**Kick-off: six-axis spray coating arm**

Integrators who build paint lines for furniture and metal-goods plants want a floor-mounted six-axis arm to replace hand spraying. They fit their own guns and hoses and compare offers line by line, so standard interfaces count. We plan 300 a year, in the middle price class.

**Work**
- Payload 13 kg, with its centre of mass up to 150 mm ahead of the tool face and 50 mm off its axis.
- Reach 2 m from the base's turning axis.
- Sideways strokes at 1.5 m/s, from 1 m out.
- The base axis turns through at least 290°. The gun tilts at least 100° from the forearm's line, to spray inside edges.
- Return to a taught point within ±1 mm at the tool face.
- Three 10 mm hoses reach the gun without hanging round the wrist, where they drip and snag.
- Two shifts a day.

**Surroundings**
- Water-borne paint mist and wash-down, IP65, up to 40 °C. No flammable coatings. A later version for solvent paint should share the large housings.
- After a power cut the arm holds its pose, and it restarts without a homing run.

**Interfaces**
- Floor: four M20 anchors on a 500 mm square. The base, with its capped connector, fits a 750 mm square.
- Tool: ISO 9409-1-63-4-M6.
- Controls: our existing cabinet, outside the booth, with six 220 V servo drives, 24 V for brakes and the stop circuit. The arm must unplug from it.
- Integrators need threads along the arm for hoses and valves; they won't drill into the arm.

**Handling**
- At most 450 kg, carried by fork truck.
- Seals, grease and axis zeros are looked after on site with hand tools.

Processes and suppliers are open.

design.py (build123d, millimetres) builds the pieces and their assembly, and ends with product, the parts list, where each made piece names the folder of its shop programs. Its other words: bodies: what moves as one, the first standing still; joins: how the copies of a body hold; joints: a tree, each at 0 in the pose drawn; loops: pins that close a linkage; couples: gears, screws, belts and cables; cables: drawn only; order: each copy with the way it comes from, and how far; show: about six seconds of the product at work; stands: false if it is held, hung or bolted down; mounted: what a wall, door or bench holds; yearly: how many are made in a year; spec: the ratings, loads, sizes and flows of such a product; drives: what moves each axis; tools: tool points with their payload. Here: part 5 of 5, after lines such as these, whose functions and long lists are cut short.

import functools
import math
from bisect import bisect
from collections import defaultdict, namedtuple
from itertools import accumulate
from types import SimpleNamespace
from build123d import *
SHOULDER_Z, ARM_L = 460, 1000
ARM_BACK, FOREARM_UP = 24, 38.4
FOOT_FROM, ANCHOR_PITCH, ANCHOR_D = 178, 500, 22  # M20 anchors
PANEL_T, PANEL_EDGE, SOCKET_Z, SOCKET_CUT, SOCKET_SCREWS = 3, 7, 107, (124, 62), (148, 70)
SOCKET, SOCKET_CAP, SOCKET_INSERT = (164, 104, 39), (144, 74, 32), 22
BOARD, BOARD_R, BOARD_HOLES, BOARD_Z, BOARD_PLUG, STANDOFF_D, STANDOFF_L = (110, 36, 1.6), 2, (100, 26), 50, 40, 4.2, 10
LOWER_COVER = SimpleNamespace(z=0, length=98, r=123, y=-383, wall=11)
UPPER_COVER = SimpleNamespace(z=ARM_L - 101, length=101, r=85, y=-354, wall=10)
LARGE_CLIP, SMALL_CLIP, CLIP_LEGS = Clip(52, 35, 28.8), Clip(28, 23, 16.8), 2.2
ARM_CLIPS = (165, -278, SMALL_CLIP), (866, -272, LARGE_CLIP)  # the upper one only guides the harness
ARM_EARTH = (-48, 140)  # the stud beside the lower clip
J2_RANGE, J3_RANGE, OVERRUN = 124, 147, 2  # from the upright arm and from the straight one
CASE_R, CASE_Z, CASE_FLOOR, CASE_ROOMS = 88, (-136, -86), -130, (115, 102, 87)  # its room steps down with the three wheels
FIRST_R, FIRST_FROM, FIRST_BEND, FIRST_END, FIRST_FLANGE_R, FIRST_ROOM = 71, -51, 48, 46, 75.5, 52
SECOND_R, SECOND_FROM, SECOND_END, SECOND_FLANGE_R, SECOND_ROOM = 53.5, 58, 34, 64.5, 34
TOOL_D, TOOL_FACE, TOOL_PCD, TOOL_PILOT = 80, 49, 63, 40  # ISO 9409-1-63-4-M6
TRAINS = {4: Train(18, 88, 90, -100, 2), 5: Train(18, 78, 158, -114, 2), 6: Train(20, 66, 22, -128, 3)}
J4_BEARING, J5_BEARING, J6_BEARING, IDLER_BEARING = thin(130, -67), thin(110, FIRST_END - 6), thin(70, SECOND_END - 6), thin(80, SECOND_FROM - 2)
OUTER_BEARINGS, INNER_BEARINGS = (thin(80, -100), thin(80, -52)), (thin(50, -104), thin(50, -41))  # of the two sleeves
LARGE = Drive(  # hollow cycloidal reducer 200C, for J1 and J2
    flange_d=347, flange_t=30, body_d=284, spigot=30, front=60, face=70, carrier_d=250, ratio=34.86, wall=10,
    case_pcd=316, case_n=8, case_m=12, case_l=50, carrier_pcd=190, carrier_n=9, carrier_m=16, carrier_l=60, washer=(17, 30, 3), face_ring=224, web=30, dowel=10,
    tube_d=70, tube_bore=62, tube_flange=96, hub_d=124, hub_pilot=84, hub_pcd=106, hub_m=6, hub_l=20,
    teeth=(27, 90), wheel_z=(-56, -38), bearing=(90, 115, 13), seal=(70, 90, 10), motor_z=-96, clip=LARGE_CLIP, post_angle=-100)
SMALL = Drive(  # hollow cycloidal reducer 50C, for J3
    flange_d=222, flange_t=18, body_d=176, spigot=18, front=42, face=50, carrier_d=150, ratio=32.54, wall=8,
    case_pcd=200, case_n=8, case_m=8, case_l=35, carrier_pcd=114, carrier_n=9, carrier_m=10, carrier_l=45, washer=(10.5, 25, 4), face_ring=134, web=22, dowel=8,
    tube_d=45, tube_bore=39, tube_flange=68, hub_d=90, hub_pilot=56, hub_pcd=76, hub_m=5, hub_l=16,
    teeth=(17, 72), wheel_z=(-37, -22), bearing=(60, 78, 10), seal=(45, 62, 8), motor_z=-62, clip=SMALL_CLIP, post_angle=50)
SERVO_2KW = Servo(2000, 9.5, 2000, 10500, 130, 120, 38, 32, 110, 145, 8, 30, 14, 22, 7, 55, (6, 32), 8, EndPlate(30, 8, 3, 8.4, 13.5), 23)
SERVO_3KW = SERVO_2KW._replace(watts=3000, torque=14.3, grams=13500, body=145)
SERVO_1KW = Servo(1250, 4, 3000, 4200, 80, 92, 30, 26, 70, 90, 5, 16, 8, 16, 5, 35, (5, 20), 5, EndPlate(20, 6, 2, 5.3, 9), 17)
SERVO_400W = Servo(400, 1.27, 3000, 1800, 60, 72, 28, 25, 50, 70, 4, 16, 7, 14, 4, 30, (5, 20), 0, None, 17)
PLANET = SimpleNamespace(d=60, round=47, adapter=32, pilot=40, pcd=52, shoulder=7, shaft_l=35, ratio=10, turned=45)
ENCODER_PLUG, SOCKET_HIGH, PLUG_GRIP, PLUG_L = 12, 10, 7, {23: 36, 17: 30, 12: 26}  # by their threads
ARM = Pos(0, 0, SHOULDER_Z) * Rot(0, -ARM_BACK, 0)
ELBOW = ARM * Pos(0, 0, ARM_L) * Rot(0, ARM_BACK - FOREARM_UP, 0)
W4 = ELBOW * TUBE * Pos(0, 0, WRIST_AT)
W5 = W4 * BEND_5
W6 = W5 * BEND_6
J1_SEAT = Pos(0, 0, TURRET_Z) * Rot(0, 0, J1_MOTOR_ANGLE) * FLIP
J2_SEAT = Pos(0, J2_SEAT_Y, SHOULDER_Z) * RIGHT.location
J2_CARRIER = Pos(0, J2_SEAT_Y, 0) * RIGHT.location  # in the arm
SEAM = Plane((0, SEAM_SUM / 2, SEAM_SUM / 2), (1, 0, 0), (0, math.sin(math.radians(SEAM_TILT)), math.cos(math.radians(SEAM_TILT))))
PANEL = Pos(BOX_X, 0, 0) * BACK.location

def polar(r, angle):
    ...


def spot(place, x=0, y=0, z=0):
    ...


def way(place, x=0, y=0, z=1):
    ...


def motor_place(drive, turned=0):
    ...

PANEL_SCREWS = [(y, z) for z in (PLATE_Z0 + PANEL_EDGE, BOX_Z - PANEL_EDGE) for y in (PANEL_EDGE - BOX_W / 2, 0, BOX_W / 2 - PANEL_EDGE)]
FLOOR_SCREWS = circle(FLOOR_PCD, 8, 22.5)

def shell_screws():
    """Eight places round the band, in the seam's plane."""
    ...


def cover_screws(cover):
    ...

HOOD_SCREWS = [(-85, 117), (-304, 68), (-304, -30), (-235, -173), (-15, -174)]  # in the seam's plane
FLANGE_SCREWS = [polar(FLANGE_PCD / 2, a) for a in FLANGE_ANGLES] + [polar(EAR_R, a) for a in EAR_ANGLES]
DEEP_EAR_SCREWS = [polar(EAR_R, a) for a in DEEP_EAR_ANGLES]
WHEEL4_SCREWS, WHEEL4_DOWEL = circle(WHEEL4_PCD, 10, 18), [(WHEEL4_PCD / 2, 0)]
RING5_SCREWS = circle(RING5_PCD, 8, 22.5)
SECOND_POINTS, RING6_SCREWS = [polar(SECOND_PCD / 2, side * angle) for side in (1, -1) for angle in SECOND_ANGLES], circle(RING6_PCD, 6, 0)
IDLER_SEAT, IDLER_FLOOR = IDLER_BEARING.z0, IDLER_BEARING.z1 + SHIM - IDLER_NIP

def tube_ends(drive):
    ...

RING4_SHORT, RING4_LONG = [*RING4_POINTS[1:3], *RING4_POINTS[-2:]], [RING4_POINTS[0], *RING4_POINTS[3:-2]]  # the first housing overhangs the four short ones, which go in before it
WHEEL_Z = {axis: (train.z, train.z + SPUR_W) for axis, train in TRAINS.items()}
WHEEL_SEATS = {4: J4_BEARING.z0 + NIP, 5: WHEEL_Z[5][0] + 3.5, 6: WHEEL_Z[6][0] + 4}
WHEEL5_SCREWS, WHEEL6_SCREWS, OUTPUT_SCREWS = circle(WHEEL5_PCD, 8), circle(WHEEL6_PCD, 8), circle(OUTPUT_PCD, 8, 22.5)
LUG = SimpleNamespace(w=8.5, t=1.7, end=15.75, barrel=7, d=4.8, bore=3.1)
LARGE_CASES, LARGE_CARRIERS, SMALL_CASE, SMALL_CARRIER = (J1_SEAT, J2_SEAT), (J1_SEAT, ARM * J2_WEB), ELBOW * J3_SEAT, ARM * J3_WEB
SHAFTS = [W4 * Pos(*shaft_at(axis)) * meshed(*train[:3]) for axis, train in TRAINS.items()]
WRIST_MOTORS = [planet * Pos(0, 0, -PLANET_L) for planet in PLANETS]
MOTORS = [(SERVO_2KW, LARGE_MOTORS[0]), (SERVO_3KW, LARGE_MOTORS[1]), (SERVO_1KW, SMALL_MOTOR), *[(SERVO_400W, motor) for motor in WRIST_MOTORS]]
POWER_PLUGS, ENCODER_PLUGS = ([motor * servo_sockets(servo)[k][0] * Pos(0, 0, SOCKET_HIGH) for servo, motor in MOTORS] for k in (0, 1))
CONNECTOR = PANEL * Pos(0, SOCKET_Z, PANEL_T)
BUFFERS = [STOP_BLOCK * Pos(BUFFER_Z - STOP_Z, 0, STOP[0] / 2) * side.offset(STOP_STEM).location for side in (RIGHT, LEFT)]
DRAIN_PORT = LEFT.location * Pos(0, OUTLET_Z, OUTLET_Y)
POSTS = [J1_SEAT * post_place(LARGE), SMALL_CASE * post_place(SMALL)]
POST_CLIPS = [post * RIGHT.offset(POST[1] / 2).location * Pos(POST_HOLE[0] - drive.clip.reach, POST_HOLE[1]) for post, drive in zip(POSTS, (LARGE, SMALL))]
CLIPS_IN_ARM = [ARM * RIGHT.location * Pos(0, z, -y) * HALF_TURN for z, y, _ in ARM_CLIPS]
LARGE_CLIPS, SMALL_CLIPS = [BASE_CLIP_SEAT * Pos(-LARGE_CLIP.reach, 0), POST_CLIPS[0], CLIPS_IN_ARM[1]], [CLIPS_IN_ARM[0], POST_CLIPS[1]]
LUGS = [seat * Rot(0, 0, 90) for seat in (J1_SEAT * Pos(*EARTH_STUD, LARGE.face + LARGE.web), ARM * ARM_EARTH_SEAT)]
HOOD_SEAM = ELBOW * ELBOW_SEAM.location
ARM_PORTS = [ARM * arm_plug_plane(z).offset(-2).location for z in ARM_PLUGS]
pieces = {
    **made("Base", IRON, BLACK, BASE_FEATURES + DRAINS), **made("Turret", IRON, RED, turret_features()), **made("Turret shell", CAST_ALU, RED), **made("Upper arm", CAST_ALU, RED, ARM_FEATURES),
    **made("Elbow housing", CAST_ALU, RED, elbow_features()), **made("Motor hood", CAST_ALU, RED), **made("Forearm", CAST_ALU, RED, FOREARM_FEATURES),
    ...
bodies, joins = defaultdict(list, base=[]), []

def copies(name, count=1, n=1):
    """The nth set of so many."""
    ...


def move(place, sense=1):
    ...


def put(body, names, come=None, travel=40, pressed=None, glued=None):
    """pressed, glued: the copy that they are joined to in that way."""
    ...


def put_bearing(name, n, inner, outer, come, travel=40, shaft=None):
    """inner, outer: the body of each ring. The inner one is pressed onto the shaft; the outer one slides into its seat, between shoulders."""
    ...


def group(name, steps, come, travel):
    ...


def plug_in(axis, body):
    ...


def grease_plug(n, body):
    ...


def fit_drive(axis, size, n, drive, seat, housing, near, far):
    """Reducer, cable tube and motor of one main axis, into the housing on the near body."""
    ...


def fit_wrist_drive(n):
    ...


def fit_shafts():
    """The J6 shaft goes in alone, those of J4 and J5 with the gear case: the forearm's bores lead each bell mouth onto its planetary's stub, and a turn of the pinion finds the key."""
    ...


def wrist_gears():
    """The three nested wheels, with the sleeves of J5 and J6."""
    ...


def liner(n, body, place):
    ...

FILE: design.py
def wrist():
    ahead, back, side = move(W4), move(W4, -1), [0, 1, 0]
    first = [put("first housing", ["First housing-1"]), *liner(1, "first housing", W4), put("first housing", ["Liner screw ring-1"], side, 10), put("first housing", ["First liner screw-1"], side, 60), *grease_plug(8, "first housing"),
             put("first housing", ["J4 wheel dowel-1"], back, 20, "First housing-1")]
    hub = [put("second housing", ["J5 hub-1"]), put("first housing", ["J5 seal ring-1"], move(W5, -1), 40),
           put_bearing("J5 bearing", 1, "second housing", "first housing", move(W5, -1), shaft="J5 hub-1"), put("second housing", ["Hub retaining ring-1"], move(W5, -1))]
    idling = [put("idler", ["Idler-1"]), put_bearing("Middle bearing", 3, "idler", "second housing", move(W5, -1), 60, "Idler-1"), put("idler", ["Idler retaining ring-1"], move(W5, -1), 50)]
    output = [put("flange", ["Output gear-1"]), put("flange", ["Tool flange dowel-1"], move(W6), 15, "Output gear-1"), put_bearing("J6 bearing", 1, "flange", "second housing", move(W6), shaft="Output gear-1")]
    second = [put("second housing", ["Second housing-1"]), *liner(2, "second housing", W5), put("second housing", ["Liner screw ring-2"], side, 10), put("second housing", ["Second liner screw-1"], side, 45),
              put("second housing", copies("Second housing dowel", 2), move(W5, -1), 15, "Second housing-1"), put("second housing", ["J6 shim-2"], move(W5, -1), 15), *group("idler", idling, move(W5, -1), 50)]
    return [*group("wrist", [put("elbow", ["Wrist collar-1"]), *group("wrist gears", wrist_gears(), ahead, 80), put("elbow", ["J4 seal ring-1"], ahead, 50), put("elbow", copies("Short collar screw", len(RING4_SHORT)), ahead),
                             put("elbow", ["J4 lip seal-1"], ahead, 45, "J4 seal ring-1"), *grease_plug(7, "elbow"), *group("first housing", first, ahead, 30),
                             put("first housing", ["J4 clamp ring-1"], back, 70), put("first housing", copies("J4 wheel screw", len(WHEEL4_SCREWS)), back, 65)], ahead, 60),
            put("elbow", copies("Long collar screw", len(RING4_LONG)), ahead, 170), put("first housing", ["J5 shim-1", "J5 O-ring-1"], move(W5), 15),
            *group("J5 hub", hub, move(W5), 40), put("first housing", copies("J5 ring screw", len(RING5_SCREWS)), move(W5), 25),
            put("first housing", ["J5 lip seal-1"], move(W5), 15, "J5 seal ring-1"), put("second housing", ["J6 shim-1"], move(W5), 15), *group("second housing", second, move(W5), 60),
            put("second housing", copies("Second housing screw", len(SECOND_POINTS)), move(W5), 130), *grease_plug(9, "second housing"),
            put("second housing", ["Output shim-1", "J6 O-ring-1"], move(W6), 15), *group("output", output, move(W6), 30),
            put("second housing", ["J6 seal ring-1"], move(W6), 15), put("second housing", copies("J6 ring screw", len(RING6_SCREWS)), move(W6), 25),
            put("flange", ["Flange O-ring-1"], move(W6), 15), put("flange", ["Tool flange-1"], move(W6), 20), put("flange", copies("Tool flange screw", len(OUTPUT_SCREWS)), move(W6), 25), put("second housing", ["J6 lip seal-1"], move(W6), 20, "J6 seal ring-1")]


def bolt_carrier(size, n, drive, body, come, travel):
    return [put(body, copies(f"{size} carrier {name}", drive.carrier_n, n), come, travel) for name in ("washer", "screw")]


def hold_harness(n, body, clip, screw):
    """The clip goes round the harness and onto its post, and the post into the housing."""
    side, up = move(POST_CLIPS[n - 1]), move(POSTS[n - 1])
    return [*group(f"post {n}", [put(body, [f"Clip post-{n}"]), put(body, [clip], side, 10), put(body, [screw], side, 15)], up, 30), put(body, [f"Post screw-{n}"], up, 50)]


def earth(n, body):
    return [put(body, [name], move(LUGS[n - 1]), 15) for name in (f"Earth lug-{n}", f"Earth screw-{n + 1}")]


def elbow():
    ahead = move(W4)
    return [put("elbow", ["Elbow housing-1"]), *fit_drive(3, "Small", 1, SMALL, SMALL_CASE, "Elbow housing-1", "elbow", "arm"), *hold_harness(2, "elbow", "Small clip-2", "Clip screw-5"),
            *[step for n in (1, 2, 3) for step in fit_wrist_drive(n)],
            put("elbow", copies("Forearm dowel", 2), ahead, 20, "Elbow housing-1"), put("elbow", ["Forearm-1"], ahead, 20), put("elbow", copies("Forearm screw", len(FLANGE_SCREWS)), ahead, 25),
            put("elbow", copies("Long forearm screw", len(DEEP_EAR_SCREWS)), ahead, 40),
            put("elbow", ["Window gasket-1"], ahead, 20, glued="Forearm-1"), put("elbow", copies("Window washer", 2), ahead, 20), put("elbow", ["Window cover-1"], ahead, 20), put("elbow", copies("Window screw", 2), ahead, 20),
            *fit_shafts(), *wrist()]


def connector():
    out, inward = move(PANEL), move(PANEL, -1)
    return [put("base", ["Connector plate-1"]), put("base", copies("Standoff", 4), out, 15, "Connector plate-1"), put("base", ["Connector socket-1", "Connector cap-1"], out, 30), put("base", copies("Socket screw", 4), inward, 20),
            put("base", ["Battery board-1"], inward, 25), put("base", copies("Board screw", 4), inward, 15)]


ABOVE, BELOW, OUTSIDE, INSIDE = [0, 0, 1], [0, 0, -1], [0, -1, 0], [0, 1, 0]
arm = [put("arm", ["Upper arm-1"]), put("arm", ["Outlet O-ring-2", "Outlet O-ring-3"], INSIDE, 50), put("arm", ["Shoulder buffer-1", "Elbow buffer-1"], INSIDE, 30), put("arm", copies("Arm buffer screw", 4), INSIDE, 20)]
stop = [put("turret", ["Stop block-1"]), *[put("turret", [f"{name}-{n}"], move(place), 20) for n, place in enumerate(BUFFERS, 1) for name in ("Stop buffer", "Buffer screw")]]
turret = [put("turret", ["Turret-1"]), *fit_drive(1, "Large", 1, LARGE, J1_SEAT, "Turret-1", "turret", "base"), *hold_harness(1, "turret", "Large clip-2", "Clip screw-2"),
          *fit_drive(2, "Large", 2, LARGE, J2_SEAT, "Turret-1", "turret", "arm")]
# The machined flanges of forearm, gear case, collar, rings and wrist housings close metal to metal over a film of anaerobic sealant, which is no piece
# The base hangs in a stand by its four pads, and the turret is hoisted on by a bracket on the J2 carrier's threads. Once the harness is in and the floor closed, the base is bolted down and the arm goes on.
# Fork pockets on the same pads lift the finished robot.
order = [
    put("base", ["Base-1"]), put("base", ["Outlet O-ring-1"], ABOVE, 80), *group("turret", turret, ABOVE, 100), *bolt_carrier("Large", 1, LARGE, "base", BELOW, 70),
    *earth(1, "base"), put("base", ["Large clip-1"], BELOW, 130), put("base", ["Clip screw-1"], BELOW, 130),
    put("base", ["Connector gasket-1"], move(PANEL), 10, glued="Base-1"), *group("connector", connector(), move(PANEL), 40), put("base", copies("Connector plate screw", len(PANEL_SCREWS)), move(PANEL), 20),
    put("base", ["Floor gasket-1"], BELOW, 15, glued="Base-1"), put("base", ["Floor plate-1"], BELOW, 15), put("base", copies("Floor plate screw", len(FLOOR_SCREWS)), BELOW, 20),
    put("base", ["Earth washer-1"], ABOVE, 10), put("base", ["Earth screw-1"], ABOVE, 15), *[put("base", [f"{name}-1"], move(DRAIN_PORT), 15) for name in ("Drain plug ring", "Drain plug")],
    put("turret", copies("Stop pin", 2), [1, 0, 0], 30, "Turret-1"), *group("stop", stop, [1, 0, 0], 30), put("turret", copies("Stop screw", 2), [1, 0, 0], 60),
    *group("arm", arm, OUTSIDE, 70), *bolt_carrier("Large", 2, LARGE, "arm", OUTSIDE, 180), *grease_plug(10, "arm"),
    *group("elbow", elbow(), INSIDE, 70), *bolt_carrier("Small", 1, SMALL, "arm", OUTSIDE, 150), *grease_plug(11, "arm"),
    *earth(2, "arm"), put("arm", ["Small clip-1", "Large clip-3"], OUTSIDE, 130), put("arm", copies("Clip screw", 2, 2), OUTSIDE, 120), *[step for axis in range(1, 7) for step in plug_in(axis, "turret" if axis < 3 else "elbow")],
    put("turret", ["Shell gasket-1"], move(SEAM.location), 200, glued="Turret-1"), put("turret", ["Turret shell-1"], move(SEAM.location), 200), put("turret", copies("Shell screw", len(shell_screws())), move(SEAM.location), 25),
    # The hood's last move runs along its dowels, and so closes onto the bulkhead's gasket as well.
    *[put("elbow", [f"{name} gasket-1"], [0, 1, 0], 260, glued="Elbow housing-1") for name in ("Hood", "Hood front")], put("elbow", copies("Hood dowel", len(HOOD_SCREWS)), move(HOOD_SEAM), 10, glued="Elbow housing-1"),
    {**put("elbow", ["Motor hood-1"]), "path": [[6 * v for v in move(HOOD_SEAM)], [0, 260, 0]]}, put("elbow", copies("Hood screw", len(HOOD_SCREWS)), move(HOOD_SEAM), 30),
    *[step for name, cover in (("Shoulder", LOWER_COVER), ("Elbow", UPPER_COVER)) for step in (
        put("arm", [f"{name} gasket-1"], OUTSIDE, 20, glued="Upper arm-1"), put("arm", [f"{name} cover-1"], OUTSIDE, 20), put("arm", copies(f"{name} cover screw", len(cover_screws(cover))), OUTSIDE, 20))],
    # This is the standard version, for water-borne and other coatings that don't burn. Only the explosion-proof one, which shares its castings, is purged; here the ports are plugged.
    *[put("arm", copies(name, 2), move(ARM_PORTS[0]), 15) for name in ("Purge plug ring", "Purge plug")]]


# ---------------------------------------------------------------- motion
def hinge(name, on, moves, place, sense=1, **more):
    return {"name": name, "type": "hinge", "on": on, "moves": moves, "at": spot(place), "axis": move(place, sense), **more}


def others(axis):
    """The controller holds them while this wrist axis runs."""
    return {f"J{k}": 0 for k in range(1, 7) if k != axis}


def spinning(name, on, place):
    return hinge(name, on, name, place)


def couple(follows, drive, ratio, follower, driver, **more):
    return {"follows": follows, "drive": drive, "ratio": ratio, "between": [follower, driver], **more}


def servo_drive(axis, name, n, servo, ratio, efficiency, speed, overload, **more):
    """overload: how many times its rated current the driver lets the motor have."""
    rated = math.floor(servo.torque * ratio * efficiency)
    return {"joint": f"J{axis}", "by": [f"{name} stator-{n}", f"{name} rotor-{n}"], "rated": rated, "peak": math.floor(overload * rated), "speed": speed, "brake": True, **more}


def main_ratio(drive):
    return drive.ratio * drive.teeth[1] / drive.teeth[0]


def wrist_ratio(axis):
    return PLANET.ratio * TRAINS[axis].wheel / TRAINS[axis].pinion


ELBOW_BENT = 90 + ARM_BACK - FOREARM_UP  # from the straight arm
MAIN_AXES = ((1, "Large", 1, LARGE, J1_SEAT, "turret"), (2, "Large", 2, LARGE, J2_SEAT, "turret"), (3, "Small", 1, SMALL, SMALL_CASE, "elbow"))
joints = [
    hinge("J1", "base", "turret", J1_SEAT, -1, range=[-162.5, 162.5]), hinge("J2", "turret", "arm", J2_SEAT, -1, range=[ARM_BACK - J2_RANGE, ARM_BACK + J2_RANGE]),
    hinge("J3", "arm", "elbow", SMALL_CASE, range=[round(ELBOW_BENT - J3_RANGE, 1), round(ELBOW_BENT + J3_RANGE, 1)]), hinge("J4", "elbow", "first housing", W4 * Pos(0, 0, J4_BEARING.z1), range=[-180, 180], after=others(4)),
    hinge("J5", "first housing", "second housing", W5 * Pos(0, 0, FIRST_END), range=[-180, 180], after=others(5)), hinge("J6", "second housing", "flange", W6 * Pos(0, 0, SECOND_END), range=[-360, 360], after=others(6)),
    *[j for axis, _, _, drive, seat, near in MAIN_AXES for j in (spinning(f"J{axis} gear", near, seat * Pos(0, 0, drive.wheel_z[0])), spinning(f"J{axis} rotor", near, seat * motor_place(drive)))],
    *[j for axis, shaft, place in zip(TRAINS, SHAFTS, WRIST_MOTORS) for j in (spinning(f"J{axis} shaft", "elbow", shaft * Pos(0, 0, CASE_Z[0])), spinning(f"J{axis} rotor", "elbow", place))],
    spinning("J5 sleeve", "first housing", W4 * Pos(0, 0, OUTER_BEARINGS[1].z0)), spinning("J6 sleeve", "J5 sleeve", W4 * Pos(0, 0, INNER_BEARINGS[1].z0)), spinning("idler", "second housing", W5 * Pos(0, 0, IDLER_SEAT)),
    *[spinning(f"J{axis} wheel", "elbow", W4 * Pos(0, 0, WHEEL_Z[axis][1])) for axis in (5, 6)]]
# The wrist is a differential: the J5 and J6 wheels turn in the forearm by the sum of the axes up to their own.
loops = [{"between": [f"J{axis} sleeve", f"J{axis} wheel"], "at": spot(W4, *screws[0], WHEEL_SEATS[axis] + 3), "axis": move(W4)} for axis, screws in ((5, WHEEL5_SCREWS), (6, WHEEL6_SCREWS))]
couples = [
    *[c for axis, size, n, drive, _, _ in MAIN_AXES for c in (
        couple(f"J{axis} gear", f"J{axis}", drive.ratio if axis == 1 else -drive.ratio, f"{size} centre gear-{n}", f"{size} reducer carrier-{n}", unit=True),
        couple(f"J{axis} rotor", f"J{axis} gear", -drive.teeth[1] / drive.teeth[0], f"{size} pinion-{n}", f"{size} wheel-{n}"))],
    couple("idler", "J6", 1, "Idler-1", "Output gear-1"), couple("J6 sleeve", "idler", 1, "J6 sleeve-1", "Idler-1"), couple("J5 sleeve", "J5", 1, "J5 sleeve-1", "J5 hub-1"),
    *[c for axis, wheel in zip(TRAINS, ("J4", "J5 wheel", "J6 wheel")) for c in (
        couple(f"J{axis} shaft", wheel, -TRAINS[axis].wheel / TRAINS[axis].pinion, f"J{axis} pinion-1", f"J{axis} wheel-1"),
        couple(f"J{axis} rotor", f"J{axis} shaft", PLANET.ratio, f"Planetary input-{axis - 3}", f"Planetary output-{axis - 3}", unit=True))]]
drives = [
    servo_drive(1, "J1", 1, SERVO_2KW, main_ratio(LARGE), 0.85, 101.4, 3), servo_drive(2, "J2", 1, SERVO_3KW, main_ratio(LARGE), 0.85, 105.6, 2.3), servo_drive(3, "J3", 1, SERVO_1KW, main_ratio(SMALL), 0.85, 130.49, 2.5),
    servo_drive(4, "Wrist", 1, SERVO_400W, wrist_ratio(4), 0.9, 368.4, 2), servo_drive(5, "Wrist", 2, SERVO_400W, wrist_ratio(5), 0.87, 415.38, 2, **{"with": "J4"}),
    servo_drive(6, "Wrist", 3, SERVO_400W, wrist_ratio(6), 0.84, 545.45, 2, **{"with": "J5"})]  # the J6 motor turns with both J4 and J5

# ---------------------------------------------------------------- cables
# The controller's cabinet (6.38 kVA) holds the breaker, the six servo drivers, the fused 24 V supply, the brake relays and the stop circuit, which takes the drivers' power off and lets the brakes fall.
# All rails come in at the connector socket. From its earth contact a 4 mm2 lead runs to the base's stud and one to the arm's; turret and elbow are earthed by their motors' earth cores.
#   220 V three-phase from driver 1: J1 motor, 9 A, limited to 27 A, 4 x 2.5 mm2.    From driver 2: J2 motor, 13 A, limited to 30 A, 4 x 4 mm2.
#   From driver 3: J3 motor, 5.5 A, limited to 14 A, 4 x 1.5 mm2.    From drivers 4 to 6: wrist motors, 2.8 A, limited to 5.6 A, 4 x 0.5 mm2.
#   24 V, 4 A from the brake relays: six brakes, 0.9 A on J1 and J2, 0.5 A on J3, 0.3 A on the wrist, each on a pair in its motor's power cable.
#   5 V, 0.15 A from each driver: its absolute encoder, with a data pair and a battery pair in the encoder cable.
#   3.6 V, 0.3 mA from the battery board, behind its fuse: the encoders' turn counters, through the battery lead to the socket and on through those pairs.
# In a bundle of six at 40 C these sections bear 9.9, 13.1 and 7.5 A (EN 60204-1). All cables are rated for a twist of 180 degrees a metre.
POWER_D, ENCODER_D, EARTH_D, BUNDLE_R, OUTER_R = (11.5, 13, 10, 7, 7, 7), 5, 4, 9.5, 19.5
HOME = Location()


def station(body, frame, at, heading):
    return body, Vector(spot(frame, *at)), Vector(way(frame, *heading))


def strand(stations, offset=(0, 0)):
    """A cable that keeps its place in the bundle from station to station."""
    side, last, through = Vector(0, 1, 0), stations[0][2], []
    for body, at, heading in stations:
        if last.cross(heading).length > 1e-6:
            side = side.rotate(Axis((0, 0, 0), last.cross(heading)), last.get_angle(heading))
        through.append([body, [round(v, 2) for v in at + side * offset[0] + heading.cross(side) * offset[1]], [round(v, 4) for v in heading]])
        last = heading
    return through


def clipped(body, place, clip, sense=1):
    return [station(body, place, (0, sense * y, clip.high), (0, sense, 0)) for y in (-8, 8)]


# A loop behind the socket lets the connector plate come out. Between two fixed clips the harness twists with one axis only, and is clipped with that axis in the middle of its range:
# a loose turn on the base's floor gives J1 1 m, a bow under the shoulder cover gives J2 0.7 m, and J3 has 1 m, for the arm's upper clip is only a wide guide.
# At each fixed clip and in the cable tubes it is wrapped in foam tape, which is no piece
IN_BASE = [station("base", CONNECTOR, (0, 0, -SOCKET_INSERT), (0, 0, -1)), station("base", HOME, (-170, 80, 95), (0.35, 1, 0)), station("base", HOME, (-100, 174, 95), (1, 0, 0)), *clipped("base", LARGE_CLIPS[0], LARGE_CLIP)]

BASE_TURN = [((-85, 5, 80), (-0.5, -1, -0.25)), ((-70, -120, 58), (0.75, -0.65, 0)), ((60, -150, 55), (1, 0.35, 0)), ((160, -45, 55), (0.1, 1, 0)), ((90, 35, 55), (-1, 0, 0)), ((24, 14, 82), (-0.68, -0.35, 0.65))]
THROUGH_J1 = [*[station("base", HOME, *s) for s in BASE_TURN], station("base", J1_SEAT, (0, 0, tube_ends(LARGE)[1] + 20), (0, 0, -1)), *clipped("turret", LARGE_CLIPS[1], LARGE_CLIP)]
THROUGH_J2 = [station("turret", J2_SEAT, (0, 0, tube_ends(LARGE)[0] - 8), (0, 0, 1)), station("arm", ARM * J2_CARRIER, (0, 0, tube_ends(LARGE)[1] + 5), (0, 0, 1))]
ARM_BOW = [((6, -320, -30), (0.25, -0.6, -0.75)), ((64, -344, -58), (0.9, 0, 0.4)), ((84, -334, 22), (-0.35, 0.2, 0.9))]
IN_BOW = [*[station("arm", ARM, *s) for s in ARM_BOW], *clipped("arm", CLIPS_IN_ARM[0], ARM_CLIPS[0][2], -1)]
THROUGH_J3 = [*IN_BOW, *clipped("arm", CLIPS_IN_ARM[1], ARM_CLIPS[1][2], -1), station("arm", ARM, (0, -298, ARM_L - 55), (0, 0, 1)),
              station("arm", SMALL_CARRIER, (0, 0, tube_ends(SMALL)[1] + 5), (0, 0, -1)), *clipped("elbow", SMALL_CLIPS[1], SMALL_CLIP)]


def last_stretch(axis, plug, d):
    """From the nearest cable tube to a motor's plug."""
    end = plug * Pos(0, 0, PLUG_L[d] - PLUG_GRIP)
    x, y, z = spot((HOME if axis < 3 else ELBOW).inverse() * end)
    power = d != ENCODER_PLUG
    if axis == 1:
        turns = [((x + 66, y - 40, z - 8), (0.4, 0.88, 0.25)), ((x + 53, y + 14, z), (-0.87, 0.5, 0))]
    elif axis == 2:
        turns = [((x - 92, y, z - 5), (0, 0.1, 1)), ((x - 45, y, z + 45), (1, 0, 0))]
    elif axis == 3:
        turns = [((-35, -45, 3), (-1, 0, 0)), ((-68, y, z / 2), (0, 0, -1)), ((-35, y, z), (1, 0, 0))] if power else [((-24, -38, -14), (-0.7, 0.6, -0.4)), ((-42, -5, -45), (0, 0.8, -0.6))]
    else:
        turns = [((-48, -50 + 8 * power, z * 0.3), (-1, 0.1, z / 130)), ((x - 30, y - 32, z), (0, 1, 0))]
    body, frame = ("turret", HOME) if axis < 3 else ("elbow", ELBOW)
    return strand([*[station(body, frame, *t) for t in turns], station(body, end, (0, 0, 0), (0, 0, -1))])


def motor_cable(axis, plug, thread, d, finish, offset):
    return {"d": d, "finish": finish, "through": strand(IN_BASE + THROUGH_J1 + (THROUGH_J2 + THROUGH_J3) * (axis > 2), offset) + last_stretch(axis, plug, thread)}


# Across the bundle, for each motor, the radius and angle of its power cable and of its encoder cable; the J3 power cable is the core.
LAY = [((OUTER_R, 0), (OUTER_R, 32)), ((OUTER_R, -75), (OUTER_R, -40)), ((0, 0), (BUNDLE_R, 315)), *[((BUNDLE_R, 105 * k), (BUNDLE_R, 105 * k + 52)) for k in range(3)]]
cables = [cable for axis, ((servo, _), (power, encoder)) in enumerate(zip(MOTORS, LAY), 1) for cable in (
    motor_cable(axis, POWER_PLUGS[axis - 1], servo.plug, POWER_D[axis - 1], "orange rubber", polar(*power)), motor_cable(axis, ENCODER_PLUGS[axis - 1], ENCODER_PLUG, ENCODER_D, "green rubber", polar(*encoder)))]
# The arm's earth lead stays in the bundle through the bow and the lower clip, and only then turns back to its stud.
EARTH_LOOP = [station("arm", ARM, (-24, -304, 204), (-1, 0.25, 0)), station("arm", ARM, (ARM_EARTH[0], -282, 180), (0, 0.1, -1))]
cables += [{"d": EARTH_D, "finish": "#b5c220 rubber", "through": strand(stations, polar(*lay)) + strand([*loop, station(body, lug, (LUG.end, 0, LUG.d / 2), (-1, 0, 0))])}
           for stations, lay, loop, body, lug in ((IN_BASE, (LARGE_CLIP.d / 2 - EARTH_D, 140), [], "base", LUGS[0]),
                                                  (IN_BASE + THROUGH_J1 + THROUGH_J2 + IN_BOW, ((SMALL_CLIP.d - EARTH_D) / 2, 239), EARTH_LOOP, "arm", LUGS[1]))]
cables.append({"d": 3, "finish": "red rubber", "through": strand([station("base", PANEL, (BOARD_PLUG, BOARD_Z, PANEL_T - STANDOFF_L - BOARD[2]), (0, 0, -1)), station("base", PANEL, (BOARD_PLUG, BOARD_Z + 20, -45), (0, 1, 0)),
                                                                    station("base", CONNECTOR, (BOARD_PLUG, -16, -SOCKET_INSERT), (0, 0, 1))])})


def stroke(seconds, *angles):
    return {"move": {f"J{axis}": angle for axis, angle in enumerate(angles, 1)}, "seconds": seconds}


show = [stroke(1.1, -40, 36, -12, 90, 50, -50), stroke(1.1, 40, 36, -12, 90, -50, -130), stroke(0.6, 40, 40, -30, 0, -30, 60), stroke(1.1, -40, 40, -30, -90, -50, 230), stroke(0.5, -40, 50, -38, -90, -60, 240),
        stroke(1.1, 40, 50, -38, -90, 60, -60), stroke(1, 0, 0, 0, 0, 0, 0)]

product = {
    "name": "Six-axis spray coating arm", "yearly": 300, "pieces": pieces, "bodies": dict(bodies), "joins": joins, "joints": joints, "loops": loops, "couples": couples, "drives": drives,
    "tools": [{"on": "Tool flange-1", "at": spot(W6, z=TOOL_FACE), "payload_kg": 13}], "cables": cables, "order": order, "stands": False, "mounted": ["Base-1"],
    "show": show, "spec": {"grams": 385000, "ip": 65, "mates": [["Tool flange-1", f"PCD {TOOL_PCD}"], ["Base-1", f"holes {ANCHOR_PITCH}"]]}}
